Hand-over note, visit to a drain service company

The customer surveys drains and risers, and builds and repairs its own field equipment. It wants a tracked pipe inspection robot on a tether, for video surveys where a push rod can't steer or climb. It needs five a year.

**Pipes.** Level pipes have clear bores of 250 and 300 mm. Vertical risers have a bore of 250 mm, and the robot must drive up and down them. The walls are wet, so count on a friction of 0.3. At that friction its grip must carry at least 1.3 times its own weight. The crew carries the tether's weight from above.

**Access.** It goes in through a round opening of 235 mm. One person lowers it, so it may weigh 6 kg at most, with camera and lamp but without the tether.

**Speed.** At least 8 m/min.

**Equipment to carry.** Their inspection camera has a round body of 30 mm diameter and weighs about 70 g. Their 10 W lamp has a barrel of 26 mm, with a neck of 22 mm at each end. The crew must be able to aim both up and down by hand before a run.

**Supply and environment.** The cable reel gives 24 V. The robot works in dirty water and must meet IP67.

**Safety.** If the data link fails in a riser, the robot must stay where it is. A stop button at the surface must take the power off every drive. A dead robot is held and hauled out by its tether, which the crew keeps taut in a riser.

**Repair.** Tracks get damaged on site. A complete track must come off with hand tools, without opening the sealed body.

---

## The riser sets the forces

A 6 kg robot weighs 59 N. To carry 1.3 times that at a friction of 0.3, two tracks must each press on the wall with 59 × 1.3 / (2 × 0.3) = 128 N. They must do so for as long as the robot stands in the riser, so the lasting torque of the drives counts, not their stall torque. From the 235 mm opening to the 300 mm bore, each track also has to move out by about 32 mm.

## Two tracks that can tilt

Three sprung tracks at 120 degrees would centre themselves. But a track comes to an estimated 1.1 kg, and a third would take the robot from 5.39 to about 6.5 kg, even before its arms. Two tracks stay within 6 kg. In a level pipe they stand on its lower flanks, and in a riser they face each other.

That means a change of tilt: about 57 to 62 degrees in the level stances, 90 degrees in the riser. A parallelogram arm with one servo keeps a single tilt, so in one of the two cases the track would ride on the edge of its treads. A plain arm with three driven joints could set it, but would carry two or three servos outside, each with a sealed box and a lead.

I choose a closed chain on each side. Two rings on the body have links of 40 and 58 mm. A 32 mm front arm and a 50 mm rear arm join them to two pivots on the track, 58.5 mm apart. Four of the six positioning servos then sit inside the body, and only one a side rides in the rear arm.

## Rings round a cable way

A standard servo gives 3.4 N·m at its 4.8 A stall, but only about 1.1 N·m at a lasting 1.6 A. The riser asks up to 2.5 N·m of a ring, so a servo horn alone fails. A 19-tooth pinion in a 48-tooth internal sector, module 0.8, gears it by 2.53. With 13 per cent lost in teeth and bushes and 0.75 N·m in the seals, the ring gets 3.4 × 2.53 × 0.87 − 0.75 = 6.7 N·m at stall and 1.7 N·m for good. A ring that only holds has friction on its side; I estimate 2.9 N·m, to be tested.

The rings are 66 mm across and 8 mm thick, of stainless 303. Their 37 mm bore leaves room for a 14 mm cable tube above the pinions. The pinions are of 420, a different steel from the rings, and run in grease, so that they gall less. Greased acetal bushes carry the ground collars and take the thrust.

## Gripping a 250 mm riser

With the front rings at −44 and the rear rings at +72 degrees, the treads stand opposite each other in a 250 mm bore. In this stance the linkage gives the arm drive a lever of about 10.4 mm on the pressing force, so 132 N takes 132 × 0.0104 = 1.37 N·m of its lasting 1.5. The front arm carries 104 N at 23.9 mm from the body's axis, which is 2.5 N·m on the front ring. The rear ring holds 1.4 N·m.

The grip is 2 × 132 × 0.3 = 79 N against a weight of 53 N. The rear ring has 1.5 degrees of travel left.

## A motor along the track

The 24 mm gear motor is 55 mm long. Across a module 56 mm wide it would leave no room for bearings, so it lies along the track. A pair of mitre gears turns the drive, and a spur train of 17, 22 and 28 teeth takes it to the sprocket. The belt moves at 112 × 17/28 = 68 rpm on a 21 mm radius, or 0.15 m/s. At 1.8 N·m it pulls 1.8 / 0.021 = 86 N, less an estimated 12 N on the acetal skids inside its ground run. Two tracks thus pull about 148 N, more than the grip can use.

A jam is limited to 3.6 N·m. That twists the 7 mm hexagon of the sprocket shaft with about 16 × 3600 / (π × 7³) = 53 MPa. Gears and seal lands are hardened.

## Keeping water out of moving joints

Each ring face runs on an O-ring of 2.5 mm cord. Groove and gap together are 2.0 mm deep, a squeeze of 20 per cent. Sleeves on the tie screws set the rings' float at 0.05 mm a side, so tightening can't pinch them. Lip seals guard the arm drives and sprocket shafts. The flange gaskets are 2 mm NBR, closed to 1.5 mm on metal lands.

## Making five a year

Moulds or dies make no sense at this volume. Body, arms, mounts and track housings are milled from aluminium 6061-T6, so pockets have round corners and open to a face that a cutter can reach; the hull is hollowed from both ends. Shafts are turned from stainless bar, with hobbed teeth where they need them. Gaskets are cut from sheet by laser. Rings, track cores, beams and cheeks each serve both sides.

Servos, gear motors, mitre gears, belts, bearings, seals, sockets, camera and lamp are bought.

## Power, stop and cables

Six stalled servos take 28.8 A at 7.4 V, about 9.7 A from the 24 V side with converter losses. Two motors at 2 A and 0.6 A for logic, camera and lamp make 14.3 A, behind a 15 A fuse.

The stop button opens a loop that cuts the supply of all eight drives. If data stops, the controller brakes the tracks and the servos keep their grip. Camera, lamp and logic stay live in both cases.

Leads to the rear pass through the ring bores in a tube. Each track and each arm servo has its own outside lead with slack and a sealed plug at the rear.

## Building it and taking a track off

Each pair of rings is stacked on its bulkhead and tied. The rear harness goes through before the rear servos, because its plugs need their space. Boards are plugged in while they stand in the open, then the housings close. The tracks are built aside with their arms and then pinned to the rings. To remove one, the crew draws two plugs, the rear elbow's screw and the inner pivot's screw.

## Check against the brief

- **Level 250 and 300 mm bores:** met. The stances reach from 224 to 307 mm; at 224 mm the weight asks an estimated 1.3 N·m of the rear rings, which give 1.7 for good.
- **250 mm riser, 1.3 times the weight:** to be tested. The calculation gives 1.5, or 79 / 59 = 1.34 if the brakes bring the robot to the full 6 kg, but the front rings must hold 2.5 N·m, which is above the lasting 1.7 that they can move, though within the 3.4 × 1.6 / 4.8 × 2.53 = 2.9 that their servos can hold even without friction.
- **235 mm opening:** met; folded, it needs about 213 mm over the tread corners.
- **6 kg:** to be weighed with the brakes in. Without them the robot comes to an estimated 5.39 kg, which leaves 0.61 kg for both brakes and the longer tracks.
- **8 m/min:** to be tested on the customer's tether; the robot makes 9 with 24 V at its socket, and less with the voltage lost on the way.
- **Camera and lamp:** met. Both sit in friction clamps; the camera tilts 10 degrees up and 66 down, the lamp 80 up and 88 down.
- **24 V:** motors, converter, camera and lamp all take it, and the 14.3 A at most is within the tether socket's 16 A. The voltage lost along the tether isn't worked out yet; for that the customer must give its length and wire size.
- **IP67:** to be tested, the arm sockets' seals first.
- **Stop button:** to be tested on the finished boards; the circuit is laid out to cut all eight drives.
- **Staying put without data:** not met yet. The tracks have only electrical braking and might creep: a shorted motor holds nothing at rest, and the skids take only about 2 × 12 = 24 N of the 53 N weight, which leaves 29 N to chance friction in the gears. Before any robot goes to the customer, each track drive needs a brake that a spring closes when its current is cut, and a longer track to house it, within the 6 kg, and both brakes must have kept the robot still in a wet riser with the data line unplugged. Still to be worked out are the brake itself, which at the full 6 kg must hold 59 / 2 × 0.021 = 0.62 N·m at the sprocket, or 0.62 × 17/28 = 0.38 N·m at the gear motor's output; its leads through the track's cable outlet; its current, as the fuse has only 15 − 14.3 = 0.7 A left for both; and the end at which the track can grow, by about 10 mm for each tread added, and still clear the body and the servo boxes in every stance. The model doesn't have these brakes yet and still shows the shorter tracks.
- **Recovery by tether:** an M4 eye carries the hanging robot, with 59 N / 8.8 mm² = 7 MPa in its thread; hauling a dead robot, with its belts locked by the brakes, is to be tested.
- **Track off without opening the body:** met, with two plugs and two screws, all outside the sealed body.
- **Five a year:** met by the processes chosen.

Some weak spots stay open. No spring or brake helps the servos, so a stop in a riser leaves the robot hanging on its tether. Folded, the front arms lie just past a dead centre against the keel, and the robot must rise through a set move to leave that stance. If both tracks stay at 2 A in 45 °C air, the motor bridges could overheat; the controller therefore releases a jammed track after a second. The elbow screw's hole leaves 0.4 mm of wall in the left servo box, at the drill's point and outside the sealed room; the fork's front prong must become thicker there. The mounts' end screws clamp only 2.5 mm and depend on threadlocker; they need thicker seats and longer screws, unless a running track shows that they stay tight. The press fit of the elbow bushes is to be tested.

design.py (build123d, millimetres) builds the pieces and their assembly, and ends with product, the parts list, where each made piece names the folder of its shop programs. Its other words: bodies: what moves as one, the first standing still; joins: how the copies of a body hold; joints: a tree, each at 0 in the pose drawn; loops: pins that close a linkage; couples: gears, screws, belts and cables; cables: drawn only; order: each copy with the way it comes from, and how far; show: about six seconds of the product at work; yearly: how many are made in a year; spec: the ratings, loads, sizes and flows of such a product; drives: what moves each axis; tools: tool points with their payload. Part 1 of 4:

FILE: design.py
"""Tracked pipe inspection robot: a sealed body and two tracks, each set by three servos through a closed five-link chain.

In every piece X runs outward (to the right), Y rearward along the body and Z up; turned pieces lie along Z.
y = 0 is the front face of the first ring.
"""

import functools
import math

from build123d import *


# ---------------------------------------------------------------- linkage, and its folded stance in a 211 mm bore
FRONT_LINK, FRONT_ARM, REAR_LINK = 40, 32, 58
REAR_ELBOW = (-7.3, 49.5)  # on the servo box, from the arm drive
OUTER_PIVOT, INNER_PIVOT = (35, 36.5), (-23.5, 35)  # on the track, from its middle
FRONT_RING_ANGLE, FRONT_ARM_ANGLE, REAR_RING_ANGLE = -36, -104, 50  # the front arm is 10 degrees past centre, and its boss lies against the keel
NEUTRAL, RING_SWING = 36, 37.5  # lugs at mid travel, below and above level; travel to each side

# ---------------------------------------------------------------- threads, fits, seals
PITCH = {2.5: 0.45, 3: 0.5, 4: 0.7, 5: 0.8, 8: 1, 10: 0.75, 12: 1, 14: 1, 16: 1, 22: 1}
CLEAR = {2.5: 2.9, 3: 3.4, 4: 4.5, 5: 5.5}
COUNTERBORE = {2.5: 5, 3: 6, 4: 7.5, 5: 9}
LEAD_IN, RUN, SLIP = 0.3, 0.04, 0.02  # chamfer on bores and shaft ends; running and sliding play
GASKET, GAP, GASKET_RIM, GASKET_PLAY = 2, 1.5, 2.5, 0.2  # a gasket, free and clamped; its width; its room beside the metal lands that stop the screws
DOWEL_D, DOWEL_L = 3, 10

# ---------------------------------------------------------------- rings and their drives
RING_D, RING_T, RING_PITCH = 66, 8, 14
COLLAR_D, COLLAR_H, COLLAR_PLAY = 49, 2.7, 0.08
RING_STEPS = ((45, 1), (41, COLLAR_H))  # stepped bore: diameter, depth
RING_BORE, LUG_R, LUG_BLEND = 37, 5.5, 3
MODULE, RING_TEETH, RING_GAPS, PINION_TEETH, BACKLASH = 0.8, 48, 19, 19, 0.08
PINION_X = MODULE * (RING_TEETH - PINION_TEETH) / 2
PINION_HUB = (12, 4.5)  # diameter, length
HEXAGON, HEXAGON_LEAD, SPLINE_LEAD = 6, 0.7, 0.5  # across flats; countersinks at the mouths of broached holes
PINION_FLATS = HEXAGON - 0.06  # across the pinion shaft's flats, which leaves 0.05 a side in the pinion; the set screw takes it up
STACKS = (0, 136)  # front face of each stack's first ring
FRONT_RING_Y = {-1: STACKS[0], 1: STACKS[0] + RING_PITCH}
REAR_RING_Y = {-1: STACKS[1] + RING_PITCH, 1: STACKS[1]}
FLANGE_T, FLOAT, RING_FLOAT = 0.5, 0.05, 0.05  # a pivot's bush flange; end float on each face of a pivot, and of a ring
SEAT = FLANGE_T + FLOAT
RING_BUSH_D, RING_BUSH_L, RING_BUSH_FLANGE, RING_BUSH_PRESS = 52, 2.4, 55.6, 0.04  # the bearing of a ring's collar
O_RING, GROOVE = (56, 2.5), (3.3, 1.45)  # bore and cord; width and depth, for 20 per cent of squeeze, 11 with a thin cord, a deep gland and the ring tipped; the groove's inner wall holds the ring
RECESS = 2.6  # for a collar
TIE_R, TIE_LUG_R, SLEEVE_D = 37, 4.5, 7.5
SPIGOT_D, SPIGOT_L, SPIGOT_LEAD = 5.5, 2, 0.2  # on both ends of a tie sleeve
FRONT_TIES = (74, 106, 270)
REAR_TIES, HULL_TIES = (90, 202, 338), (56, 124)  # through the rear stack; from the hull to it
SERVO = (20, 40, 36.4)  # standard servo case: wide, long, deep
SERVO_AXIS, SERVO_Y, SERVO_BOSS = 10, 35, (13, 1.6)  # output from the near end; case top behind the first ring
EAR_Y, EAR_T, EARS, EAR_HOLES = 7.5, 2.5, (18, 54), (10, 48)  # the standard servo's ears, with holes on 10 x 48
SPLINE_D, SPLINE_ROOT, SPLINE_H, SPLINE_TEETH, CHIP_ROOM = 5.9, 5.4, 3.8, 25, 1.2  # standard 25-tooth servo spline
SHAFT_TIP, SHAFT_HUB = 4, 10
SHAFT_Y = (-6.2, -2.3, 23.9, 33.2)  # tip, hexagon, hub, end
BUSHES = {"tip": (4, 5.5, 4, 9.5, 0.75), "hub": (10, 12, 7, 18, 1), "elbow": (5, 7, 4, 10, 1),
          "inner": (6, 7, 6, 11, 0.5), "outer": (7, 8, 6, 11.5, 0.5)}  # bore, outside, length, flange, its thickness
FORK_SEAT, FORK_LEAD = BUSHES["elbow"][4] + 2 * FLOAT, 0.8  # from a ring's lug to each prong of its fork; the lead-in on a prong's nose

# ---------------------------------------------------------------- body
FRONT_Y, BACK_Y, FRONT_RIM = -10, 210, 0.7  # the rim's chamfer
NOSE_Y, FLANGE_Y = RING_PITCH + RING_T + SEAT, 33  # a servo bulkhead: its seal face, and where its flange begins
BULKHEAD_Y = SERVO_Y + EAR_Y
HULL_Y = (BULKHEAD_Y + GAP, STACKS[1] + FRONT_Y - GAP)
HOUSING_Y = STACKS[1] + BULKHEAD_Y + GAP
SHOULDER, KEEL, KEEL_BOTTOM, DECK = (26, -34.5), (18.5, -42), -61.5, 27
KEEL_SCREW, KEEL_LUG_R, HULL_FLANGE = (0, -65), 3.75, 6
HULL_ROOM = ((23, 23.5, 8), (23, -33.6, 6.5), (15.5, -41.1, 3), (15.5, -58.5, 6.5))  # right half
HOUSING_ROOM, HOUSING_VAULT = ((23, -33.6, 4.5), (18.1, -38.5, 4.5)), 30.3  # the lower right corners, and the radius of its roof
HOUSING_FLOORS, SERVO_ROOM = (186.5, 206.5, 207.8), (-31, 10.5)  # under ears, sockets and servos
BODY_DOWELS, MIDDLE_DOWELS = ((-28.5, -3), (28.5, 3)), ((-28.5, 3), (28.5, -3))  # the hull has the first at its front end, the second at its rear
HARNESS_D, HARNESS_Z, SLEEVE_WALL = 14, 11.1, 0.5  # tube for the leads and their plugs through the rear rings
CABLE_WAY = (8, 4, 25, 28)  # slot on from there, between and above the servos' ears: wide, from, to, floor
BRACKET_HOLES, CLAMP_HOLES = (9, 22.5), (17, 17)  # on the front plate, to all four sides
DECK_SOCKETS, PLUG = ((-9, 62), (9, 62)), (19, 15)  # lamp, camera; height and reach of an angled plug's cable
TETHER, ARM_SOCKET = (0, 22.8), (16.3, 16.7)  # on the rear face
TETHER_D, TETHER_TAIL, TETHER_PAD = 14, 7, 19  # the socket's thread, and the width of the pad that thickens the wall for it
TETHER_FLANGE, TETHER_HEXAGON = (20, 3.5), (17, 5)  # a full round, and on it the hexagon, above the arm sockets' nuts
TETHER_SEAL, TETHER_SEAL_SEAT = (14, 1.5), (17.8, 1.15)  # O-ring under that flange
EYE, EYE_D, EYE_Y, EYE_GRIP = (0, -36), 10, BACK_Y + 2, 6  # the tether's eye bolt on its boss
SOCKET_D, SOCKET_FLAT, SOCKET_L, SOCKET_TAIL, SOCKET_NUT = 10, 4.3, 6.5, 5, (12, 2.5)  # M8 panel socket, fitted from inside in a D-hole
SOCKET_FLANGE, SOCKET_SEAL, SOCKET_SEAL_SEAT = (13, 2), (10, 1), (12.4, 0.8)  # its flange, with an O-ring in its face
BAY_W, BAY_Y, BAY_BOTTOM, BAY_WALL, BAY_COVER_T = 54, (150, BACK_Y), -73, 3, 3.5
BAY_TOP, BAY_RIM, BAY_MID = KEEL[1] - GAP, BAY_BOTTOM + BAY_COVER_T + GAP, sum(BAY_Y) / 2
BAY_CORNER, BAY_COVER_SCREWS, BAY_COVER_LAND = 8, (23.2, 26.2), 4.6
BAY_WAY, BAY_SCREW_X, BAY_SOCKET = (0, 194.5, 14), 11.5, (8, -54)
SADDLE, SADDLE_BAR, SCREW_LAND = (17, 10), 4, 5.2  # half the gasket under the housing; lands before and behind it, and round an M3 screw
DRIVE_BOARD, DRIVE_BOARD_CUT, DRIVE_HOLES, DRIVE_POST = (45, 51), 7, (18.5, 11), 4.5
CONTROL_BOARD, CONTROL_Z, CONTROL_HOLES, CONTROL_NOTCH = (43, -25, 30), -8, (18, 20), (13, 13)  # wide, from, to; the notch's width and foot
BOARD_T, STANDOFF = 1.6, 10
CONTROL_SOCKETS = {"front": (16.3, -12.1), "rear": (5.2, 8.5), "arm": (16.3, 8.5), "deck": (15.5, -3.1), "link": (0, -11), "tether": (0, -3.5), "power": (0, -19.5)}  # to left and right
DRIVE_SOCKETS, POLE = {"motor": (18, 3.5), "link": (0, 19), "servo rail": (-7.4, -15.5), "power": (7.4, -16)}, 2.5
CONVERTER, CONVERTER_Z, CONVERTER_HOLES, CONVERTER_FOOT = (26, 17, 50), -48.5, (9, 11.7), 2.1

# ---------------------------------------------------------------- front arm
ARM_R, WAIST_W, WAIST_L, CHEEK_LEAN, CHEEK_SCREWS = 6, 8, 23.4, 4.9, (11.1, 18.6)
PRONG, FORK_DEPTH, ELBOW_PIN = 8.9, 7.5, (5, 20)
ELBOW_PIN_GRIP = (ELBOW_PIN[1] - RING_T) / 2 - FORK_SEAT
BOSS_Y, ARM_BACK = (24.5, 39.6), (28, -11)  # the pivot's boss; where the arm's back begins to slope
INNER_PIN_D, INNER_PIN_GRIP, INNER_PIN_PRESS = 6, 20, 0.02

# ---------------------------------------------------------------- rear arm
BOX_W, BOX_Z, BOX_Y, PAD_Y, PAD_Z = 26, (-14.6, 38), (134, 179), 129, 9.6
BOX_ROOM, BOX_FLOOR = (22.4, -11.9, 34.5), 140.5  # wide, from, to
ARM_SERVO, ARM_SERVO_AXIS = (22, 44, 37.4), 11
ARM_SERVO_HOLES, ARM_SERVO_SEAT = (6, 6, (0, 18)), 137  # four M2.5 threads on 12 x 12 in the servo's face; where their screws bear, behind the beam
ARM_SERVO_PILOT = SERVO_BOSS[0] + 0.05
FORK_R, FORK_FLOOR, FORK_MOUTH, FORK_BLEND, FORK_Y = 5.7, 6.9, 135, 3.5, {-1: (137, 165.5), 1: (PAD_Y, 158)}
ELBOW_SCREW = (5, 20, 6)  # shoulder diameter and length, thread length
BOX_LUG_R, BOX_LUG_L, COVER_SCREWS, BOX_RIB = 3.7, 10, (-18, 41.5), (-15.3, 8)
COVER_T, COVER_BOSS, PAD_T = 3.5, (20, 20, 4), 3  # boss: above the axis, diameter, height
SHAFT_SEAL, SEAL_BOSS_R, PAD_TAPER = (9, 13, 3), 7.8, 50  # the pad tapers to the seal's boss
BEAM_W, BEAM_Y, BEAM_TOP, BEAM_FLANGE, BEAM_FLARE = 11.6, 54, (27.6, 37.5), 5, 115
BEAM_SCREWS, BEAM_DOWELS = ((-9, 18), (9, 18), (-9, 30), (9, 30)), ((0, 14), (0, 32))
REAR_CHEEK_Y, REAR_CHEEK_SCREWS, REAR_CHEEK_SEAT = 42.5, (14, 22), 48.5
PIVOT_D, PIVOT_Y, PIVOT_PINS, CROSS_PIN = 7, (48.7, 122.6), (70, 88), (2.5, 12)
COUPLING_D, COUPLING_Y, COUPLING_LUG, COUPLING_SCREW, SLIT = 15, (117.2, 128.5), (9, 11), 7.4, 1

# ---------------------------------------------------------------- mounts
BARREL_R, BARREL_Y = 6, (BEAM_Y + SEAT, 105)
MOUNT_SCREWS, MOUNT_END_R, MOUNT_FOOT, MOUNT_SEATS = (20.6, 156.6), 7, 32.4, (30.5, 33)
EAR_SCREWS, EAR_SCREW_Z = (63, 95), 24.5
EAR_DOWELS, EAR_DOWEL_L = (70.5, 87.5), 8  # they set both pivots parallel to the track
MOUNT_POCKET, MOUNT_POCKET_X = ((32.6, -0.4, 2.6), (143.6, -0.4, 2.6), (103, 11.5, 3), (62, 11.5, 3), (44, 19, -13)), 31
INNER_MOUNT_Y, INNER_MOUNT_X, INNER_MOUNT_Z = (BOSS_Y[1] + SEAT, 54, 104), -32.3, 17.4

# ---------------------------------------------------------------- track module
PLATE_X, BEVEL, PLATE_R = (14, 28), 7, 22
SPROCKET_Y, IDLERS = 147, ((10.5, 10.5), (20.4, -10.5))
EAR_X, EAR_TOP, TRACK_EAR_Y = 19, 28.4, (56, 102)
BELT_W, BELT_T, BELT_CORD, SPROCKET_R = 25.6, 2.5, 0.5, 20.5
TREADS, TREAD, TREAD_PHASE = 19, (7, 3.6, 5.6), 0.25  # root, tip, height
COG_R, COG_W, SPROCKET_TEETH = 1.4, 12, 13  # drive cogs inside the belt
IDLER_R, IDLER_W, SPROCKET_W, SPROCKET_HEXAGON, SPROCKET_SHANK = SPROCKET_R - IDLERS[0][1], 22, 16, 7, 7.9
CORE_X, CORE_Y, CORE_Z, CORE_FLOOR = PLATE_X[0] - GAP, (31.5, 125.3), 18.5, -11.1
CORE_ROOM = (34, 122.6, 12.7)  # from, to, half height
CORE_SCREWS, CORE_DOWEL_Y, CORE_LINE, CORE_LAND = (37, 76, 119), 100, 15.8, 0.9
LID_R, LID_LINE, LID_GROOVE, LID_GASKET = 20, 17.6, (-0.3, 2.7), (0.25, 2.15)  # lid over the gears, and its screws; groove and gasket, out from the gears' room
SKID_X, SKID_Y, SKID_PLAY, SKID_RIB = (8.1, 16.5), (33, 124), 0.1, (7, 8, 0.8, 10)  # runners under the belt's flat edges; the core's rib beside each: from, to, height, ramp
GEAR_TEETH, GEAR_W, GEAR_ROOM = (17, 22, 28), 5.5, 6.5  # cross shaft, idler gear, sprocket shaft
GEAR_X = -PLATE_X[0] - (GEAR_ROOM + GEAR_W) / 2
IDLER_GEAR_Y = SPROCKET_Y - MODULE * (GEAR_TEETH[2] + GEAR_TEETH[1]) / 2
CROSS_Y = IDLER_GEAR_Y - MODULE * (GEAR_TEETH[1] + GEAR_TEETH[0]) / 2
BEARING, BEARING_X, SHOULDER_D = (6, 13, 5), (-PLATE_X[0] - GEAR_ROOM, 15), 8  # 686; inner faces of the two
BEARING_SEAT, FLOATING_SEAT, END_FLOAT = BEARING[1] - 0.01, BEARING[1] + 0.01, 0.2  # N7; H7 on the side of the gears
GEAR_PIN, GEAR_PIN_GRIP, GEAR_HUB, NEEDLES = (6, 12), 5.7, (12.5, 0.4), (6, 10, 6)  # the idler gear runs on a needle bearing HK 0606
GEAR_BORE, SEAL_X, SEAL_CONE = NEEDLES[1] - 0.01, -13.7, 20  # N6; the sprocket seal's back, and the cone that leads its lip on to the shaft
SPACER_L = PLATE_X[0] - IDLER_W / 2 - 2 * FLOAT
SPROCKET_STOP = -SPROCKET_W / 2 + HEXAGON_LEAD - (SPROCKET_SHANK - SPROCKET_HEXAGON) / 2 - FLOAT  # the flats end in a shoulder inside the sprocket's countersink
SPROCKET_END = BEARING_X[1] - SPACER_L - FLOAT  # hub and hexagon end together, on the spacer before the outer bearing
MOTOR_D, MOTOR_X, MOTOR_Y, MOTOR_BOSS, MOTOR_HOLES = 24, 1.5, (38, 93), (14, 2), 9.5
MOTOR_PLATE_T, MOTOR_PLATE_WEB, MOTOR_PLATE_STEP = 6, 3.5, -2  # its foot, and from the step on its web under the motor's screws
MOTOR_PLATE_SCREWS, MOTOR_PLATE_DOWELS, MOTOR_DOWEL_L = 8, 3.5, 6  # the dowels set the mitre gears' mounting distance
LEAD_Y, LEAD_BUSH = 36.3, (2.8, 4, 7.5)  # bore, outside, length
LEAD_SEAL, LEAD_SEAL_SEAT = (4, 1.5), (7.8, 1.15)  # O-ring round that bush
OUTLET_COLLAR, OUTLET_SEAL, OUTLET_SEAL_SEAT = (14, 1.2), (8, 1.5), (11.8, 1.15)  # the cable outlet's collar, and the O-ring under it
CLIP_Y, CLIP = 135, (4, 1.2, 10, 10)  # P-clip: cable, band thick and wide, from the cable to the screw
MITRE_MODULE, MITRE_TEETH, MITRE_FACE, MITRE_HUB, FLAT = 1, 20, 5, 12, 2.5
MITRE_HEEL, MITRE_SCREW, MITRE_BACK = 11.2, 13.3, 16  # from the cones' apex
CROSS_BEARING_X = MOTOR_X + MITRE_BACK  # the cross shaft's outer bearing stands behind its mitre gear
AXLE_HALF, AXLE_SEAT, TENSION_X, TENSION_SEAT, TENSION_SLOT = 21.7, 8, 18.3, 1.7, (-1.5, 2.5)
NOSE_SCREWS, PLUG_SEAT = ((19.5, 7, 18.5), (19.5, 13.5, -16.5)), 0.6  # these screws and the plugs only close spare threads

# ---------------------------------------------------------------- camera and lamp
CAMERA_D, CAMERA_Z, CAMERA_Y = 30, 54, (-56, -12)
HINGE, BAND_W, BAND_T, BAND_GAP, BAND_EAR, BAND_SCREW = (-21.5, 31), 10, 2.5, 5, (23.7, 2.2), 20.8
POST_W, TONGUE_W, TONGUE_R, FOOT_T, FOOT_Z, FOOT_W = 15.4, 6, 3.5, 3, (18.5, 31), 24.4
LAMP_D, LAMP_W, LAMP_NECK, LAMP_END, LAMP_HEAD = 26, 31, (22, 22), (24, 30), (25, 18, 19)  # neck, end: diameter, out to; head: bezel, lens, reach
LAMP_Y, LAMP_SPIGOTS = FRONT_Y - LAMP_D / 2, ((16, 5), (12, 4), (22, 3))  # threads of ends, cap and bezel
CLAMP_X, CLAMP_T, CLAMP_FOOT, CLAMP_LIFT = (16, 21.5), 2.3, (12.5, 22.5, 21), 0.2

FRONT, REAR, UP, DOWN, OUT, IN = (0, -1, 0), (0, 1, 0), (0, 0, 1), (0, 0, -1), (1, 0, 0), (-1, 0, 0)
SIDES = (-1, 1)


# ================================================================ outlines
def polar(radius, angle, centre=(0, 0)):
    return centre[0] + radius * math.cos(math.radians(angle)), centre[1] + radius * math.sin(math.radians(angle))


def heading(a, b):
    return math.degrees(math.atan2(b[1] - a[1], b[0] - a[0]))


def four(x, y, centre=(0, 0)):
    return [(centre[0] + i * x, centre[1] + j * y) for j in SIDES for i in SIDES]


def wrap(*circles):
    """The outline drawn taut round circles (x, y, r), anticlockwise; r = 0 is a corner, r < 0 a hollow."""
    runs = []
    for a, b in zip(circles, circles[1:] + circles[:1]):
        normal = heading(a, b) - 90 + math.degrees(math.asin((a[2] - b[2]) / math.dist(a[:2], b[:2])))
        runs.append((polar(a[2], normal, a), polar(b[2], normal, b), polar(1, normal + 90)))
    with BuildSketch() as outline:
        with BuildLine():
            for (start, end, way), following in zip(runs, runs[1:] + runs[:1]):
                Line(start, end)
                if math.dist(end, following[0]) > 1e-6:
                    TangentArc(end, following[0], tangent=way)
        make_face()
    return outline.sketch


def rounded(*corners):
    """A polygon whose corners (x, y, r) are rounded."""
    if sum(a[0] * b[1] - a[1] * b[0] for a, b in zip(corners, corners[1:] + corners[:1])) < 0:
        corners = corners[::-1]
    circles = []
    for a, b, c in zip(corners[-1:] + corners[:-1], corners, corners[1:] + corners[:1]):
        turn = (heading(b, c) - heading(a, b) + 180) % 360 - 180
        radius = math.copysign(b[2], turn) if len(b) > 2 else 0
        circles.append((*polar(radius / math.cos(math.radians(turn / 2)), heading(a, b) + 90 + turn / 2, b), radius))
    return wrap(*circles)


def both(*half):
    """A rounded polygon from its right half."""
    return rounded(*half, *[(-x, *rest) for x, *rest in half[::-1]])


def oblong(x0, x1, y0, y1, r=0):
    return rounded((x0, y0, r), (x1, y0, r), (x1, y1, r), (x0, y1, r))


def discs(d, *centres, bore=0):
    with BuildSketch() as sketch:
        with Locations(*centres or [(0, 0)]):
            Circle(d / 2)
            if bore:
                Circle(bore / 2, mode=Mode.SUBTRACT)
    return sketch.sketch


def hexagon(flats):
    with BuildSketch() as sketch:
        RegularPolygon(flats / 2, 6, major_radius=False, rotation=30)
    return sketch.sketch


def merged(*outlines, blend=0, less=()):
    """Outlines joined into one, with its inside corners blended, less some others."""
    with BuildSketch() as sketch:
        for outline in outlines:
            add(outline)
        if blend:
            face, hollows = sketch.face(), []
            for vertex in face.vertices():
                at = Vector(vertex)
                ways = [(edge % end) * (1 - 2 * end) for edge in face.edges() for end in (0, 1) if (edge @ end - at).length < 1e-5]
                if (ways[0] + ways[1]).length > 0.1 and not face.is_inside(at + (ways[0] + ways[1]) * 0.1):
                    hollows.append(vertex)
            fillet(hollows, blend)
        for outline in less:
            add(outline, mode=Mode.SUBTRACT)
    return sketch.sketch


def grown(outline, by):
    with BuildSketch() as sketch:
        add(outline)
        offset(amount=by)
    return sketch.sketch


def flank(teeth, radius, play, module=MODULE):
    """Half the angle that an involute tooth takes at a radius, in degrees; play thins it."""
    pitch, pressure = module * teeth / 2, math.radians(20)
    here = math.acos(min(pitch * math.cos(pressure) / radius, 1))
    return math.degrees((math.pi * module / 2 - play) / (2 * pitch) + math.tan(pressure) - pressure - math.tan(here) + here)


def gear(teeth):
    """A spur gear's outline, with a tooth on +x."""
    pitch = MODULE * teeth / 2
    root, base, tip = pitch - 1.25 * MODULE, pitch * math.cos(math.radians(20)), pitch + MODULE
    radii, step = (base, (base + tip) / 2, tip), 360 / teeth
    with BuildSketch() as outline:
        with BuildLine():
            for k in range(teeth):
                rise, fall = ([polar(r, k * step + way * flank(teeth, r, BACKLASH)) for r in radii] for way in SIDES)
                foot = flank(teeth, base, BACKLASH) + step / 24
                Line(polar(root, k * step - foot), rise[0])
                ThreePointArc(*rise)
                RadiusArc(rise[2], fall[2], -tip)
                ThreePointArc(*fall)
                Polyline(fall[0], polar(root, k * step + foot), polar(root, (k + 1) * step - foot))
        make_face()
    return outline.sketch


def ring_gear_points(middle):
    """The ring's bore with its sector of inner teeth, which is centred on an angle."""
    step, radii = 360 / RING_TEETH, (RING_BORE / 2, MODULE * RING_TEETH / 2, MODULE * (RING_TEETH / 2 + 0.65), MODULE * (RING_TEETH / 2 + 1.25))
    points = []
    for k in range(-(RING_GAPS // 2), RING_GAPS // 2 + 1):
        points += [polar(r, middle + k * step - flank(RING_TEETH, r, -BACKLASH)) for r in radii]
        points += [polar(r, middle + k * step + flank(RING_TEETH, r, -BACKLASH)) for r in radii[::-1]]
    return points


def spline_points(play=0.0):
    return [polar((SPLINE_ROOT if k % 2 else SPLINE_D) / 2 + play, k * 180 / SPLINE_TEETH) for k in range(2 * SPLINE_TEETH)]


def polygon(points):
    with BuildSketch() as sketch:
        Polygon(*points, align=None)
    return sketch.sketch


# ================================================================ features, which act on the part being built
def along_x(sketch, x0, x1, mode=Mode.ADD):
    """Extrudes a sketch in (y, z)."""
    extrude(Plane.YZ.offset(x0) * sketch, x1 - x0, dir=OUT, mode=mode)


def along_y(sketch, y0, y1, mode=Mode.ADD):
    """Extrudes a sketch in (x, z)."""
    extrude(Plane.XZ.offset(-y0) * sketch, y1 - y0, dir=REAR, mode=mode)


def along_z(sketch, z0, z1, mode=Mode.ADD):
    """Extrudes a sketch in (x, y)."""
    extrude(Plane.XY.offset(z0) * sketch, z1 - z0, dir=UP, mode=mode)


def spun(*profile):
    """The solid that a profile of (diameter, z) sweeps about Z."""
    with BuildPart() as solid:
        revolve(Plane.XZ * polygon([(d / 2, z) for d, z in profile]), Axis.Z)
    return solid.part


def stepped(*steps, lead=LEAD_IN, bore=0):
    """A turned shaft from its steps (diameter, from, to), chamfered at both ends; a gap between two steps is a cone."""
    profile = list(dict.fromkeys((d, z) for d, z0, z1 in steps for z in (z0, z1)))
    (d0, z0), (d1, z1) = profile[0], profile[-1]
    return spun((bore, z0), (d0 - 2 * lead, z0), (d0, z0 + lead), *profile[1:-1], (d1, z1 - lead), (d1 - 2 * lead, z1), (bore, z1))


def holes(places, way, *steps, lead=0, point=False):
    """Holes that go in along a way: steps of (diameter, depth), with a lead-in and a drill's point if asked."""
    profile, top = [(0, 0), (steps[0][0] + 2 * lead, 0)], lead
    for d, depth in steps:
        profile += [(d, top), (d, depth)]
        top = depth
    profile.append((0, top + point * 0.3 * steps[-1][0]))
    tool = spun(*dict.fromkeys(profile))
    add([Plane(place, z_dir=way).location * tool for place in places], mode=Mode.SUBTRACT)


def tapped(places, way, m, grip):
    """Blind tapped holes for screws that go in by grip."""
    holes(places, way, (m, grip + 1.6 * PITCH[m]), (m - PITCH[m], grip + 3.3 * PITCH[m]), point=True)


def reamed(places, way, d, depth):
    holes(places, way, (d, depth), (round(d, 1) - 0.2, depth + 0.6), lead=LEAD_IN, point=True)


def at_x(x, points):
    return [(x, y, z) for y, z in points]


def at_y(y, points):
    return [(x, y, z) for x, z in points]


def at_z(z, points):
    return [(x, y, z) for x, y in points]


# ================================================================ body
PINIONS = [(side * PINION_X, 0) for side in SIDES]
EAR_PLACES = [hole for x, _ in PINIONS for hole in four(EAR_HOLES[0] / 2, EAR_HOLES[1] / 2, (x, SERVO_AXIS - SERVO[1] / 2))]
CONTROL_PLACES = four(*CONTROL_HOLES, (0, CONTROL_Z))
CONVERTER_PLACES = [(side * CONVERTER_HOLES[0], CONVERTER_Z + CONVERTER_HOLES[1]) for side in SIDES]
BAY_SCREWS, BAY_COVER_PLACES = [(side * BAY_SCREW_X, BAY_WAY[1]) for side in SIDES], four(*BAY_COVER_SCREWS, (0, BAY_MID))
ARM_SOCKETS, BAY_SOCKETS = ([(side * x, z) for side in SIDES] for x, z in (ARM_SOCKET, BAY_SOCKET))
# Each M8 socket's seat, inside its wall; x points to the flat of the D-hole, and so the way that the angled plug's cable leaves
LAMP_PLUG_ANGLE = 200
DECK_SEATS = [Plane(at, x_dir=way, z_dir=UP) for at, way in zip(at_z(HULL_ROOM[0][1], DECK_SOCKETS), ((*polar(1, LAMP_PLUG_ANGLE), 0), REAR))]
ARM_SEATS = [Plane(at, x_dir=DOWN, z_dir=REAR) for at in at_y(HOUSING_FLOORS[1], ARM_SOCKETS)]
BAY_SEATS = [Plane(at, x_dir=(side, 0, -1), z_dir=REAR) for at, side in zip(at_y(BACK_Y - BAY_WALL, BAY_SOCKETS), SIDES)]
DECK_WALL, REAR_WALL, TETHER_Y = DECK - HULL_ROOM[0][1], BACK_Y - HOUSING_FLOORS[1], BACK_Y - TETHER_TAIL


def ties(angles):
    return [polar(TIE_R, angle) for angle in angles]


def keel_outline():
    return both((SHOULDER[0], 0), (*SHOULDER, 3), (*KEEL, 6.5), (KEEL[0], KEEL_BOTTOM, 5))


def chest_outline():
    return both((SHOULDER[0], 0), (*SHOULDER, 3), (*KEEL, 3))


def section(angles=(), below=None, keel_lug=False):
    """The round body with lugs for tie screws, and what hangs below it."""
    parts = [discs(RING_D), *[wrap((0, 0, TIE_LUG_R), (*tie, TIE_LUG_R)) for tie in ties(angles)]]
    parts += [below] if below else []
    parts += [wrap((0, KEEL[1], KEEL_LUG_R), (*KEEL_SCREW, KEEL_LUG_R))] if keel_lug else []
    return merged(*parts, blend=LUG_BLEND)


def lug_lands(y, way, angles, keel_hole=0):
    """Lands on the lugs of a flange, just outside its gasket, and the screws' holes through both."""
    lugs = [(ties(angles), TIE_R - RING_D / 2, CLEAR[4])] + [([KEEL_SCREW], KEEL_BOTTOM - KEEL_SCREW[1], keel_hole)] * bool(keel_hole)
    top = y - way[1] * GAP
    for places, room, d in lugs:
        along_y(discs(2 * (room - GASKET_PLAY), *places), *sorted((y, top)))
        holes(at_y(top, places), way, (d, GAP + HULL_FLANGE))


def cable_way():
    width, low, high, _ = CABLE_WAY
    return wrap((0, low + width / 2, width / 2), (0, high - width / 2, width / 2))


def socket_outline(play=0.0):
    return merged(discs(SOCKET_D + 2 * play), less=[oblong(SOCKET_FLAT + play, SOCKET_D, -SOCKET_D, SOCKET_D)])


def socket_holes(planes, wall):
    for plane in planes:
        extrude(plane * socket_outline(0.1), wall, dir=plane.z_dir, mode=Mode.SUBTRACT)


def o_ring_groove(y, way):
    along_y(discs(O_RING[0] + 2 * GROOVE[0], bore=O_RING[0]), *sorted((y, y + way[1] * GROOVE[1])), Mode.SUBTRACT)


def ring_seat(y, way, angles):
    """A face beside a ring: the seat of its bush, the groove for its O-ring, and the seats of the tie sleeves' spigots."""
    holes([(0, y, 0)], way, (RING_BUSH_D, RECESS), lead=LEAD_IN)
    o_ring_groove(y, way)
    holes(at_y(y, ties(angles)), way, (SPIGOT_D, SPIGOT_L + 0.5), (SPIGOT_D - 0.2, SPIGOT_L + 1.1), lead=SPIGOT_LEAD)


def stack_end(outline, angles):
    """A plate that closes a stack of rings and carries the tips of both pinion shafts."""
    along_y(outline, FRONT_Y, -SEAT)
    ring_seat(-SEAT, FRONT, angles)
    reamed(at_y(-SEAT - RECESS, PINIONS), FRONT, BUSHES["tip"][1], 3.5)
    holes(at_y(FRONT_Y, ties(angles)), REAR, (CLEAR[4], -FRONT_Y))


def make_front_plate():
    with BuildPart() as plate:
        stack_end(section(FRONT_TIES), FRONT_TIES)
        chamfer(plate.faces().sort_by(Axis.Y)[0].outer_wire().edges(), FRONT_RIM)
        tapped(at_y(FRONT_Y, four(*BRACKET_HOLES) + four(*CLAMP_HOLES)), REAR, 2.5, 3.9)  # the camera fits above or below the lamp
    return plate.part


def make_middle_bulkhead():
    with BuildPart() as bulkhead:
        stack_end(section(REAR_TIES + HULL_TIES, keel_outline(), True), REAR_TIES)
        holes([(0, FRONT_Y, HARNESS_Z)], REAR, (HARNESS_D, -FRONT_Y))
        tapped(at_y(FRONT_Y, CONTROL_PLACES + CONVERTER_PLACES), REAR, 2.5, 3.9)
        holes(at_y(FRONT_Y, ties(HULL_TIES)), REAR, (4, -FRONT_Y))
        holes(at_y(FRONT_Y, [KEEL_SCREW]), REAR, (CLEAR[3], -FRONT_Y))
        reamed(at_y(FRONT_Y, MIDDLE_DOWELS), REAR, DOWEL_D, 5)
    return bulkhead.part


def ring_spacer(angles):
    thickness = RING_PITCH - RING_T - 2 * SEAT
    with BuildPart() as spacer:
        along_y(section(angles), 0, thickness)
        for y, way in ((0, REAR), (thickness, FRONT)):
            ring_seat(y, way, angles)
    return spacer.part


def make_front_spacer():
    return ring_spacer(FRONT_TIES)


def make_rear_spacer():
    return ring_spacer(REAR_TIES)


def servo_bulkhead(angles, flange):
    """A round nose for the rings, and a flange on whose back the ears of two servos lie."""
    along_y(section(angles), NOSE_Y, FLANGE_Y)
    along_y(flange, FLANGE_Y, BULKHEAD_Y)
    ring_seat(NOSE_Y, REAR, angles)
    half = PINION_X + SERVO[0] / 2 + 0.4
    along_y(oblong(-half, half, SERVO_AXIS - SERVO[1] - 0.5, SERVO_AXIS + 0.5, 3), SERVO_Y - 0.2, BULKHEAD_Y, Mode.SUBTRACT)
    holes(at_y(SERVO_Y, PINIONS), FRONT, (SERVO_BOSS[0] + 1, SERVO_BOSS[1] + 0.4))
    holes(at_y(NOSE_Y + RECESS, PINIONS), REAR, (BUSHES["hub"][1], 9), lead=LEAD_IN)
    tapped(at_y(BULKHEAD_Y, EAR_PLACES), FRONT, 3, 5.5)
    reamed(at_y(BULKHEAD_Y, BODY_DOWELS), FRONT, DOWEL_D, 5)


def make_front_bulkhead():
    with BuildPart() as bulkhead:
        servo_bulkhead(FRONT_TIES, section(FRONT_TIES[:2], keel_outline(), True))
        holes(at_y(NOSE_Y, ties(FRONT_TIES[:2])), REAR, (4, BULKHEAD_Y - NOSE_Y))
        tapped(at_y(NOSE_Y, ties(FRONT_TIES[2:])), REAR, 4, 12.5)
        holes(at_y(FLANGE_Y, [KEEL_SCREW]), REAR, (CLEAR[3], BULKHEAD_Y - FLANGE_Y))
    return bulkhead.part


def make_rear_bulkhead():
    with BuildPart() as bulkhead:
        servo_bulkhead(REAR_TIES, section(REAR_TIES, chest_outline()))
        holes(at_y(NOSE_Y, ties(REAR_TIES)), REAR, (4, BULKHEAD_Y - NOSE_Y))
        holes([(0, NOSE_Y, HARNESS_Z)], REAR, (HARNESS_D, FLANGE_Y - NOSE_Y))
        along_y(cable_way(), CABLE_WAY[3], BULKHEAD_Y, Mode.SUBTRACT)
    return bulkhead.part


def make_hull():
    front, back = HULL_Y
    with BuildPart() as hull:
        along_y(section(FRONT_TIES[:2], keel_outline(), True), front, front + HULL_FLANGE)
        along_y(both((SHOULDER[0], DECK, 10), (*SHOULDER, 3), (*KEEL, 6.5), (KEEL[0], KEEL_BOTTOM, 5)), front + HULL_FLANGE, back - HULL_FLANGE)  # flat sides and deck
        along_y(section(HULL_TIES, keel_outline(), True), back - HULL_FLANGE, back)
        along_y(both(*HULL_ROOM), front, back, Mode.SUBTRACT)
        lug_lands(front, REAR, FRONT_TIES[:2], 3)
        lug_lands(back, FRONT, HULL_TIES, 3)
        for y, way, dowels in ((front, REAR, BODY_DOWELS), (back, FRONT, MIDDLE_DOWELS)):
            holes(at_y(y, dowels), way, (DOWEL_D + SLIP, HULL_FLANGE), lead=LEAD_IN)
        socket_holes(DECK_SEATS, DECK_WALL)
    return hull.part


def housing_room(*lower, less=()):
    """From its lower right corners up to a roof that follows the round body; the upper corners are as round as the lower ones."""
    half, _, corner = lower[0]
    with BuildSketch() as room:
        add(both((half, RING_D), *lower))
        add(merged(discs(2 * HOUSING_VAULT), oblong(-HOUSING_VAULT, HOUSING_VAULT, -RING_D, 0), less=less), mode=Mode.INTERSECT)
        fillet([vertex for vertex in room.vertices() if vertex.Y > 0 and abs(math.hypot(vertex.X, vertex.Y) - HOUSING_VAULT) < 0.01], corner)
    return room.sketch


def make_rear_housing():
    half, (low, high) = HOUSING_ROOM[0][0], SERVO_ROOM
    foot, pad = (half, low, 4.5), oblong(-TETHER_PAD / 2, TETHER_PAD / 2, high, RING_D, 4.5)
    with BuildPart() as housing:
        along_y(section(REAR_TIES, chest_outline()), HOUSING_Y, HOUSING_Y + HULL_FLANGE)
        along_y(section((), chest_outline()), HOUSING_Y, BACK_Y)
        along_y(housing_room(*HOUSING_ROOM), HOUSING_Y, HOUSING_FLOORS[0], Mode.SUBTRACT)
        along_y(housing_room(foot), HOUSING_Y, TETHER_Y, Mode.SUBTRACT)
        along_y(housing_room(foot, less=[pad]), HOUSING_Y, HOUSING_FLOORS[1], Mode.SUBTRACT)
        along_y(oblong(-half, half, low, high, 4.5), HOUSING_Y, HOUSING_FLOORS[2], Mode.SUBTRACT)
        lug_lands(HOUSING_Y, REAR, REAR_TIES)
        reamed(at_y(HOUSING_Y, BODY_DOWELS), REAR, DOWEL_D + SLIP, 5.5)
        holes(at_y(BACK_Y, [TETHER]), FRONT, TETHER_SEAL_SEAT, (TETHER_D, TETHER_TAIL))  # M14 x 1
        socket_holes(ARM_SEATS, REAR_WALL)
        along_y(discs(EYE_D, EYE), BACK_Y, EYE_Y)
        tapped(at_y(EYE_Y, [EYE]), FRONT, 4, EYE_GRIP)
        tapped(at_z(KEEL[1], BAY_SCREWS), UP, 3, 6.2)
        holes(at_z(KEEL[1], [BAY_WAY[:2]]), UP, (BAY_WAY[2], 12))
    return housing.part


def octagon(width, length, cut, r):
    return both((width / 2 - cut, length / 2, r), (width / 2, length / 2 - cut, r), (width / 2, cut - length / 2, r), (width / 2 - cut, -length / 2, r))


def bay_outline():
    return oblong(-BAY_W / 2, BAY_W / 2, *BAY_Y, 3)


def bay_room():
    return Pos(0, BAY_MID) * octagon(BAY_W - 2 * BAY_WALL, BAY_Y[1] - BAY_Y[0] - 2 * BAY_WALL, BAY_CORNER, 4.5)


def make_drive_bay():
    half, reach = SADDLE[0], SADDLE[1] + GASKET_PLAY
    bars = [oblong(-half, half, BAY_WAY[1] + way * reach, BAY_WAY[1] + way * (reach + SADDLE_BAR), 1) for way in SIDES]
    with BuildPart() as bay:
        along_z(bay_outline(), BAY_RIM, BAY_TOP)
        along_z(bay_room(), BAY_RIM, BAY_TOP - BAY_WALL, Mode.SUBTRACT)
        along_z(merged(*bars, discs(SCREW_LAND, *BAY_SCREWS)), BAY_TOP, KEEL[1])
        holes(at_z(KEEL[1], BAY_SCREWS), DOWN, (CLEAR[3], GAP + BAY_WALL))
        holes(at_z(BAY_TOP, [BAY_WAY[:2]]), DOWN, (BAY_WAY[2], BAY_WALL))
        tapped(at_z(BAY_RIM, BAY_COVER_PLACES), UP, 2.5, 5)
        socket_holes(BAY_SEATS, BAY_WALL)
    return bay.part


def make_bay_cover():
    top, posts = BAY_BOTTOM + BAY_COVER_T, four(*DRIVE_HOLES, (0, BAY_MID))
    with BuildPart() as cover:
        along_z(bay_outline(), BAY_BOTTOM, top)
        along_z(discs(6, *posts), top, top + DRIVE_POST)  # for the drive board
        tapped(at_z(top + DRIVE_POST, posts), DOWN, 2.5, 3.4)
        along_z(discs(BAY_COVER_LAND, *BAY_COVER_PLACES), top, BAY_RIM)
        holes(at_z(BAY_BOTTOM, BAY_COVER_PLACES), UP, (CLEAR[2.5], BAY_COVER_T + GAP), lead=1.4)
    return cover.part


def cut_sheet(outline, *less, thickness=GASKET):
    with BuildPart() as sheet:
        along_z(merged(outline, less=less), 0, thickness)
    return sheet.part


def flange_gasket(room):
    """A rim round a room, with an eye on each dowel."""
    eyes = wrap(*[(*at, DOWEL_D) for at in BODY_DOWELS])
    return cut_sheet(merged(grown(room, GASKET_RIM), eyes), room, discs(DOWEL_D + 0.2, *BODY_DOWELS))


def make_hull_gasket():
    return flange_gasket(both(*HULL_ROOM))


def make_housing_gasket():
    return flange_gasket(housing_room(*HOUSING_ROOM))


def make_bay_gasket():
    return cut_sheet(bay_outline(), bay_room(), discs(BAY_COVER_LAND + GASKET_PLAY, *BAY_COVER_PLACES))


def make_saddle_gasket():
    half, reach = SADDLE
    outline = oblong(-half, half, BAY_WAY[1] - reach, BAY_WAY[1] + reach, 5)
    return cut_sheet(outline, grown(outline, -GASKET_RIM))


def make_ring_bush():
    """Carries a ring's collar in its bore and the ring's face on its flange; the bore closes to size as it is pressed in."""
    bore, seat, flange = COLLAR_D + RING_BUSH_PRESS, RING_BUSH_D + RING_BUSH_PRESS, SEAT - RING_FLOAT
    with BuildPart() as ring_bush:
        add(spun((0, -RING_BUSH_L), (seat - 2 * LEAD_IN, -RING_BUSH_L), (seat, LEAD_IN - RING_BUSH_L), (seat, 0), (RING_BUSH_FLANGE, 0), (RING_BUSH_FLANGE, flange), (0, flange)))
        holes([(0, 0, flange)], DOWN, (bore, flange + RING_BUSH_L), lead=0.2)
    return ring_bush.part


def make_tie_sleeve():
    spigot, length = SPIGOT_D - RUN, RING_T + 2 * SEAT
    with BuildPart() as sleeve:  # its shoulders set a ring's end float, and its spigots dowel the plates to each other
        add(stepped((spigot, -SPIGOT_L, 0), (SLEEVE_D, 0, length), (spigot, length, length + SPIGOT_L), lead=SPIGOT_LEAD, bore=4.15))
    return sleeve.part


def make_control_board():
    (width, low, high), (notch_w, notch_foot) = CONTROL_BOARD, CONTROL_NOTCH
    outline = both((notch_w / 2, notch_foot, 4), (notch_w / 2, high, 1), (width / 2, high, 7), (width / 2, low, 2))
    return cut_sheet(outline, discs(2.7, *four(*CONTROL_HOLES)), thickness=BOARD_T)


def make_drive_board():
    return cut_sheet(octagon(*DRIVE_BOARD, DRIVE_BOARD_CUT, 2), discs(2.7, *four(*DRIVE_HOLES)), thickness=BOARD_T)


# ================================================================ rings and pinions
def ring(link, lug_root, teeth_at, stock):
    """A ring with its lug on +x; it is alike on both faces, so it serves left and right. Collars and faces are ground to Ra 0.4, and milled with stock for it."""
    half, teeth = RING_T / 2, ring_gear_points(teeth_at)
    with BuildPart() as part:
        along_y(merged(discs(RING_D), wrap((0, 0, lug_root), (link, 0, LUG_R)), blend=LUG_BLEND), -half - stock, half + stock)
        add(stepped((COLLAR_D - COLLAR_PLAY + 2 * stock, -half - COLLAR_H, half + COLLAR_H), lead=LEAD_IN + stock), rotation=(90, 0, 0))
        with BuildSketch() as bore:
            with BuildLine():
                Polyline(*teeth)
                ThreePointArc(teeth[-1], polar(RING_BORE / 2, teeth_at + 180), teeth[0])
            make_face()
        along_y(bore.sketch, -half, half, Mode.SUBTRACT)
        for way in SIDES:
            holes([(0, way * (half + COLLAR_H), 0)], (0, -way, 0), *RING_STEPS)
            holes([(link, way * (half + stock), 0)], (0, -way, 0), (BUSHES["elbow"][1], half + stock), lead=LEAD_IN + stock)
    return part.part


def make_front_ring(stock=0):
    return ring(FRONT_LINK, 6.5, NEUTRAL, stock)


def make_rear_ring(stock=0):
    return ring(REAR_LINK, 7.5, -NEUTRAL, stock)


def hexagon_mouths(size, start, end, way=UP):
    """A countersink at both ends of a hexagon hole on the axis, out past its corners."""
    for place, sense in ((start, 1), (end, -1)):
        holes([Vector(way) * place], Vector(way) * sense, (size, HEXAGON_LEAD), lead=HEXAGON_LEAD)


def make_pinion():
    hub_d, hub_l = PINION_HUB
    with BuildPart() as pinion:
        along_z(gear(PINION_TEETH), 0, RING_T)
        along_z(discs(hub_d), RING_T, RING_T + hub_l)
        along_z(hexagon(HEXAGON + RUN), 0, RING_T + hub_l, Mode.SUBTRACT)
        hexagon_mouths(HEXAGON, 0, RING_T + hub_l)
        holes([(hub_d / 2, 0, RING_T + hub_l / 2)], IN, (3, hub_d / 2))  # set screw
    return pinion.part


def spline_socket(z):
    """Takes the 25-tooth spline of a servo, with room for the broach's chips."""
    along_z(polygon(spline_points(SLIP)), z - SPLINE_H, z, Mode.SUBTRACT)
    holes([(0, 0, z)], DOWN, (SPLINE_ROOT, SPLINE_H + CHIP_ROOM), lead=SPLINE_LEAD, point=True)


def flats(size, z0, z1):
    along_z(merged(discs(2 * size), less=[hexagon(size)]), z0, z1, Mode.SUBTRACT)


def make_pinion_shaft():
    tip, shank, hub, end = SHAFT_Y
    with BuildPart() as shaft:
        add(stepped((SHAFT_TIP - RUN, tip, shank), (HEXAGON - 0.2, shank, shank), (HEXAGON + 0.8, shank + 0.5, hub), (SHAFT_HUB - RUN, hub, end)))
        flats(PINION_FLATS, shank, hub)
        spline_socket(end)
    return shaft.part


# ================================================================ front arms
def cheek_outline():
    return wrap((0, 0, ARM_R), (0.5 - WAIST_W / 2, 0.5 - WAIST_L, 0.5), (WAIST_W / 2 - 0.5, 0.5 - WAIST_L, 0.5))


def make_front_cheek():
    with BuildPart() as cheek:
        along_y(cheek_outline(), -PRONG, 0)
        reamed([(0, 0, 0)], FRONT, ELBOW_PIN[0] + SLIP, ELBOW_PIN_GRIP + 0.5)
        for z in CHEEK_SCREWS:
            holes([(0, -PRONG, -z)], REAR, (CLEAR[3], PRONG), lead=1.7)
    return cheek.part

def front_arm(side):
    """One prong behind the ring's lug at the top, with the inner pivot's boss below and behind."""
    face, gap = FRONT_RING_Y[side] - FORK_SEAT, FRONT_RING_Y[side] + RING_T + FORK_SEAT
    back, (boss, end) = gap + PRONG, BOSS_Y
    slope = [(back, ARM_BACK[1], 3), (*ARM_BACK, 3)] if back < ARM_BACK[0] else [(back, ARM_BACK[1] - (back - ARM_BACK[0]), 3)]
    waist = ARM_R - WAIST_W
    with BuildPart() as arm:
        along_y(wrap((0, 0, ARM_R), (waist - 6.5, 1 - WAIST_L, -6.5), (0, -FRONT_ARM, ARM_R)), face, end)
        along_x(rounded((face, -FORK_DEPTH), (gap, -FORK_DEPTH), (gap, ARM_R + 1), (back, ARM_R + 1), *slope, (end, -WAIST_L), (end, -FRONT_ARM - ARM_R - 1),
                        (boss, -FRONT_ARM - ARM_R - 1), (boss, -WAIST_L), (face, -WAIST_L)), -ARM_R - 1, ARM_R + 1, Mode.INTERSECT)
        reamed([(0, gap, 0)], REAR, ELBOW_PIN[0], ELBOW_PIN_GRIP)  # blind, like the cheek's hole, so the pin is shut in
        holes([(0, boss, -FRONT_ARM)], REAR, (BUSHES["inner"][1], end - boss), lead=LEAD_IN)
        tapped(at_y(face, [polar(z, CHEEK_LEAN - 90) for z in CHEEK_SCREWS]), REAR, 3, 7.1)
        if side < 0:
            mirror(about=Plane.YZ, mode=Mode.REPLACE)
    return arm.part


def make_left_front_arm():
    return front_arm(-1)


def make_right_front_arm():
    return front_arm(1)


def inner_pin_steps(stock=0):
    """The journal, and the end that is pressed into the inner mount; both are ground, and turned with stock for it."""
    front, seat, d = BOSS_Y[0] - SEAT - FLOAT, INNER_MOUNT_Y[0], INNER_PIN_D + 2 * stock
    return (d - RUN, front, seat), (d + INNER_PIN_PRESS, seat, seat + INNER_PIN_GRIP)


def make_inner_pin(stock=0):
    journal, shank = inner_pin_steps(stock)
    with BuildPart() as pin:
        add(stepped(journal, shank, lead=LEAD_IN + stock))
        tapped([(0, 0, journal[1])], UP, 4, 7)
    return pin.part


# ================================================================ rear arms
def box_outline(*lugs):
    """The servo box from the front, drawn out to lugs below or above it."""
    half, (low, high) = BOX_W / 2, BOX_Z
    below, above = [(0, z, BOX_LUG_R) for z in lugs if z < 0], [(0, z, BOX_LUG_R) for z in lugs if z > 0]
    return wrap((-half, low, 0), *below, (half, low, 0), (half, high, 0), *above, (-half, high, 0))


def box_room():
    return oblong(-BOX_ROOM[0] / 2, BOX_ROOM[0] / 2, *BOX_ROOM[1:], 4.1)


def elbow_screw_seat(side):
    """Where the rear elbow's screw bears, and the way that it goes in: from behind on the left, from the front on the right."""
    return FORK_Y[side][side < 0], (0, side, 0)


def fork_gap(side):
    return REAR_RING_Y[side] - FORK_SEAT, REAR_RING_Y[side] + RING_T + FORK_SEAT


def fork_nose(side, y):
    """Where the lead-in on a prong's face begins, and the way out of the fork."""
    (x, z), (u, w) = polar(FORK_R - FORK_LEAD, FORK_MOUTH, REAR_ELBOW), polar(1, FORK_MOUTH)
    return (side * x, y, z), (side * u, 0, w)


def fork(side):
    """The gap for the rear ring's lug, with a lead-in across the nose of each prong."""
    (near, far), floor, foot = fork_gap(side), polar(-FORK_FLOOR, FORK_MOUTH, REAR_ELBOW), FORK_R - FORK_LEAD
    along_y(polygon([polar(20, FORK_MOUTH + turn, floor) for turn in (-90, 0, 90)]), near, far, Mode.SUBTRACT)
    flare = polygon([(foot, near), (foot + 1, near - 1), (foot + 1, far + 1), (foot, far)])
    extrude(Pos(REAR_ELBOW[0], 0, REAR_ELBOW[1]) * Rot(0, -FORK_MOUTH, 0) * flare, FORK_R, both=True, mode=Mode.SUBTRACT)


def gable(side):
    """What the fork is cut from; where it stands back from the box's front, its foot is blended into the roof."""
    half, top, (front, back), peak = BOX_W / 2, BOX_Z[1], FORK_Y[side], REAR_ELBOW[1] + FORK_R + 1
    with BuildPart() as block:
        along_y(wrap((-half, top, 0), (half, top, 0), (*REAR_ELBOW, FORK_R)), PAD_Y, back)
        along_x(rounded((0, top), (front, top, FORK_BLEND), (front, peak), (0, peak)), -BOX_W, BOX_W, Mode.SUBTRACT)
    return block.part


def servo_box(side):
    half, top, (front, back) = BOX_W / 2, BOX_Z[1], BOX_Y
    (entry, way), (pin_d, pin_l, thread_l) = elbow_screw_seat(side), ELBOW_SCREW
    with BuildPart() as box:
        along_y(box_outline(), front, back)
        along_y(box_outline(COVER_SCREWS[0]), back - BOX_LUG_L, back)
        along_y(box_outline(COVER_SCREWS[1]), FORK_Y[side][1], back)
        along_y(box_outline(BOX_RIB[0]), front, front + BOX_RIB[1])
        along_y(merged(both((half, top), (half, PAD_Z), (half - PAD_Z / math.tan(math.radians(PAD_TAPER)), 0)), discs(2 * SEAL_BOSS_R), blend=3), PAD_Y, front)
        add(gable(side))
        fork(side)
        along_y(box_room(), BOX_FLOOR, back, Mode.SUBTRACT)
        holes([(0, BOX_FLOOR, 0)], FRONT, (ARM_SERVO_PILOT, SERVO_BOSS[1] + 0.4))
        holes(at_y(PAD_Y, four(*ARM_SERVO_HOLES)), REAR, (COUNTERBORE[2.5], ARM_SERVO_SEAT - PAD_Y), (CLEAR[2.5], BOX_FLOOR - PAD_Y))
        holes([(0, PAD_Y, 0)], REAR, (SHAFT_SEAL[1], SHAFT_SEAL[2]), (SHAFT_SEAL[0] + 0.5, BOX_FLOOR - PAD_Y), lead=LEAD_IN)
        tapped(at_y(PAD_Y, BEAM_SCREWS), REAR, 3, 7)
        reamed(at_y(PAD_Y, BEAM_DOWELS), REAR, DOWEL_D, 6)
        tapped([(0, back, z) for z in COVER_SCREWS], FRONT, 3, 5.7)
        depth = pin_l - 1 - FLOAT
        holes(at_y(entry, [REAR_ELBOW]), way, (pin_d, depth), (4, depth + thread_l + 1.1), (3.3, depth + thread_l + 2.2), lead=LEAD_IN, point=True)
        if side < 0:
            mirror(about=Plane.YZ, mode=Mode.REPLACE)
    return box.part


def make_left_servo_box():
    return servo_box(-1)


def make_right_servo_box():
    return servo_box(1)


def make_box_cover():
    z, d, height = COVER_BOSS
    with BuildPart() as cover:
        along_y(box_outline(*COVER_SCREWS), 0, COVER_T)
        along_y(discs(d, (0, z)), COVER_T, COVER_T + height)
        holes([(0, 0, z)], REAR, (14, 2), (8, COVER_T + height))  # room for the lead, and M8 x 1
        along_y(discs(SCREW_LAND, *[(0, z) for z in COVER_SCREWS]), -GAP, 0)
        holes([(0, -GAP, z) for z in COVER_SCREWS], REAR, (CLEAR[3], GAP + COVER_T))
    return cover.part


def make_box_gasket():
    return cut_sheet(box_outline(*COVER_SCREWS), box_room(), discs(SCREW_LAND + GASKET_PLAY, *[(0, z) for z in COVER_SCREWS]))


def make_servo_pad():
    return cut_sheet(oblong(-9, 9, -9, 9, 2), thickness=PAD_T)  # thermal gap pad from the servo's back to the cover


def make_arm_beam():
    half, flange, lug = BEAM_W / 2, PAD_Y - BEAM_FLANGE, BARREL_Y[1] + SEAT
    with BuildPart() as beam:
        along_z(both((half, BEAM_Y), (half, BEAM_FLARE, 6.5), (BOX_W / 2, flange), (BOX_W / 2, PAD_Y)), PAD_Z, BEAM_TOP[1])
        along_x(polygon([(BEAM_Y, BEAM_TOP[0]), (flange, BEAM_TOP[1]), (BEAM_Y, BEAM_TOP[1])]), -BOX_W, BOX_W, Mode.SUBTRACT)
        along_y(merged(discs(BEAM_W), oblong(-half, half, 0, PAD_Z)), lug, BEAM_FLARE)
        holes([(0, lug, 0)], REAR, (BUSHES["outer"][1], BEAM_FLARE - lug), lead=LEAD_IN)
        holes(at_y(lug, BEAM_SCREWS), REAR, (COUNTERBORE[3], flange - lug), (CLEAR[3], PAD_Y - lug))
        reamed(at_y(PAD_Y, BEAM_DOWELS), FRONT, DOWEL_D + SLIP, 5)
        tapped([(0, BEAM_Y, z) for z in REAR_CHEEK_SCREWS], REAR, 3, 6.5)
    return beam.part


def make_rear_cheek():
    half, top = BEAM_W / 2, BEAM_TOP[0]
    with BuildPart() as cheek:
        along_y(merged(discs(BEAM_W), oblong(-half, half, 0, top)), REAR_CHEEK_Y, BEAM_Y)
        along_x(polygon([(REAR_CHEEK_Y, PAD_Z), (REAR_CHEEK_Y + 2.5, top - 2), (REAR_CHEEK_Y + 4.5, top), (REAR_CHEEK_Y, top)]), -half, half, Mode.SUBTRACT)
        reamed([(0, BEAM_Y, 0)], FRONT, BUSHES["outer"][1], 6)
        holes([(0, REAR_CHEEK_Y, z) for z in REAR_CHEEK_SCREWS], REAR, (COUNTERBORE[3], REAR_CHEEK_SEAT - REAR_CHEEK_Y), (CLEAR[3], BEAM_Y - REAR_CHEEK_Y))
    return cheek.part


def make_pivot_shaft():
    with BuildPart() as shaft:  # of cold-drawn bar
        add(stepped((PIVOT_D - RUN, *PIVOT_Y)))
        flats(HEXAGON, COUPLING_Y[0], PIVOT_Y[1])
        holes([(0, PIVOT_D / 2, y) for y in PIVOT_PINS], FRONT, (CROSS_PIN[0], PIVOT_D))
    return shaft.part


def stub_land(stock=0):
    """Runs in the box's lip seal; it is plunge-ground after hardening, and turned with stock for it."""
    return SHAFT_SEAL[0] + 2 * stock, COUPLING_Y[1] + 0.1, BOX_FLOOR - SERVO_BOSS[1] - 0.2


def make_servo_stub(stock=0):
    front, (_, land, end) = PIVOT_Y[1] + 0.4, stub_land()
    with BuildPart() as stub:
        add(stepped((HEXAGON + 0.8, front, land), stub_land(stock)))
        flats(HEXAGON, front, land)
        spline_socket(end)
    return stub.part


def make_coupling():
    (width, reach), middle = COUPLING_LUG, sum(COUPLING_Y) / 2
    with BuildPart() as coupling:
        along_y(merged(discs(COUPLING_D), oblong(-width / 2, width / 2, -reach, 0), blend=1.6), *COUPLING_Y)
        along_y(merged(hexagon(HEXAGON + SLIP), oblong(-SLIT / 2, SLIT / 2, -reach, 0)), *COUPLING_Y, Mode.SUBTRACT)
        hexagon_mouths(HEXAGON, *COUPLING_Y, REAR)
        holes([(-COUPLING_D / 2, middle, -COUPLING_SCREW)], OUT, (COUNTERBORE[2.5], COUPLING_D / 2 - 3.5), (CLEAR[2.5], COUPLING_D / 2), (2.5, COUPLING_D))
    return coupling.part


# ================================================================ mounts
def ear_dowel_holes(x, way, d):
    reamed([(x, y, EAR_SCREW_Z) for y in EAR_DOWELS], way, d, EAR_DOWEL_L / 2 + 0.5)
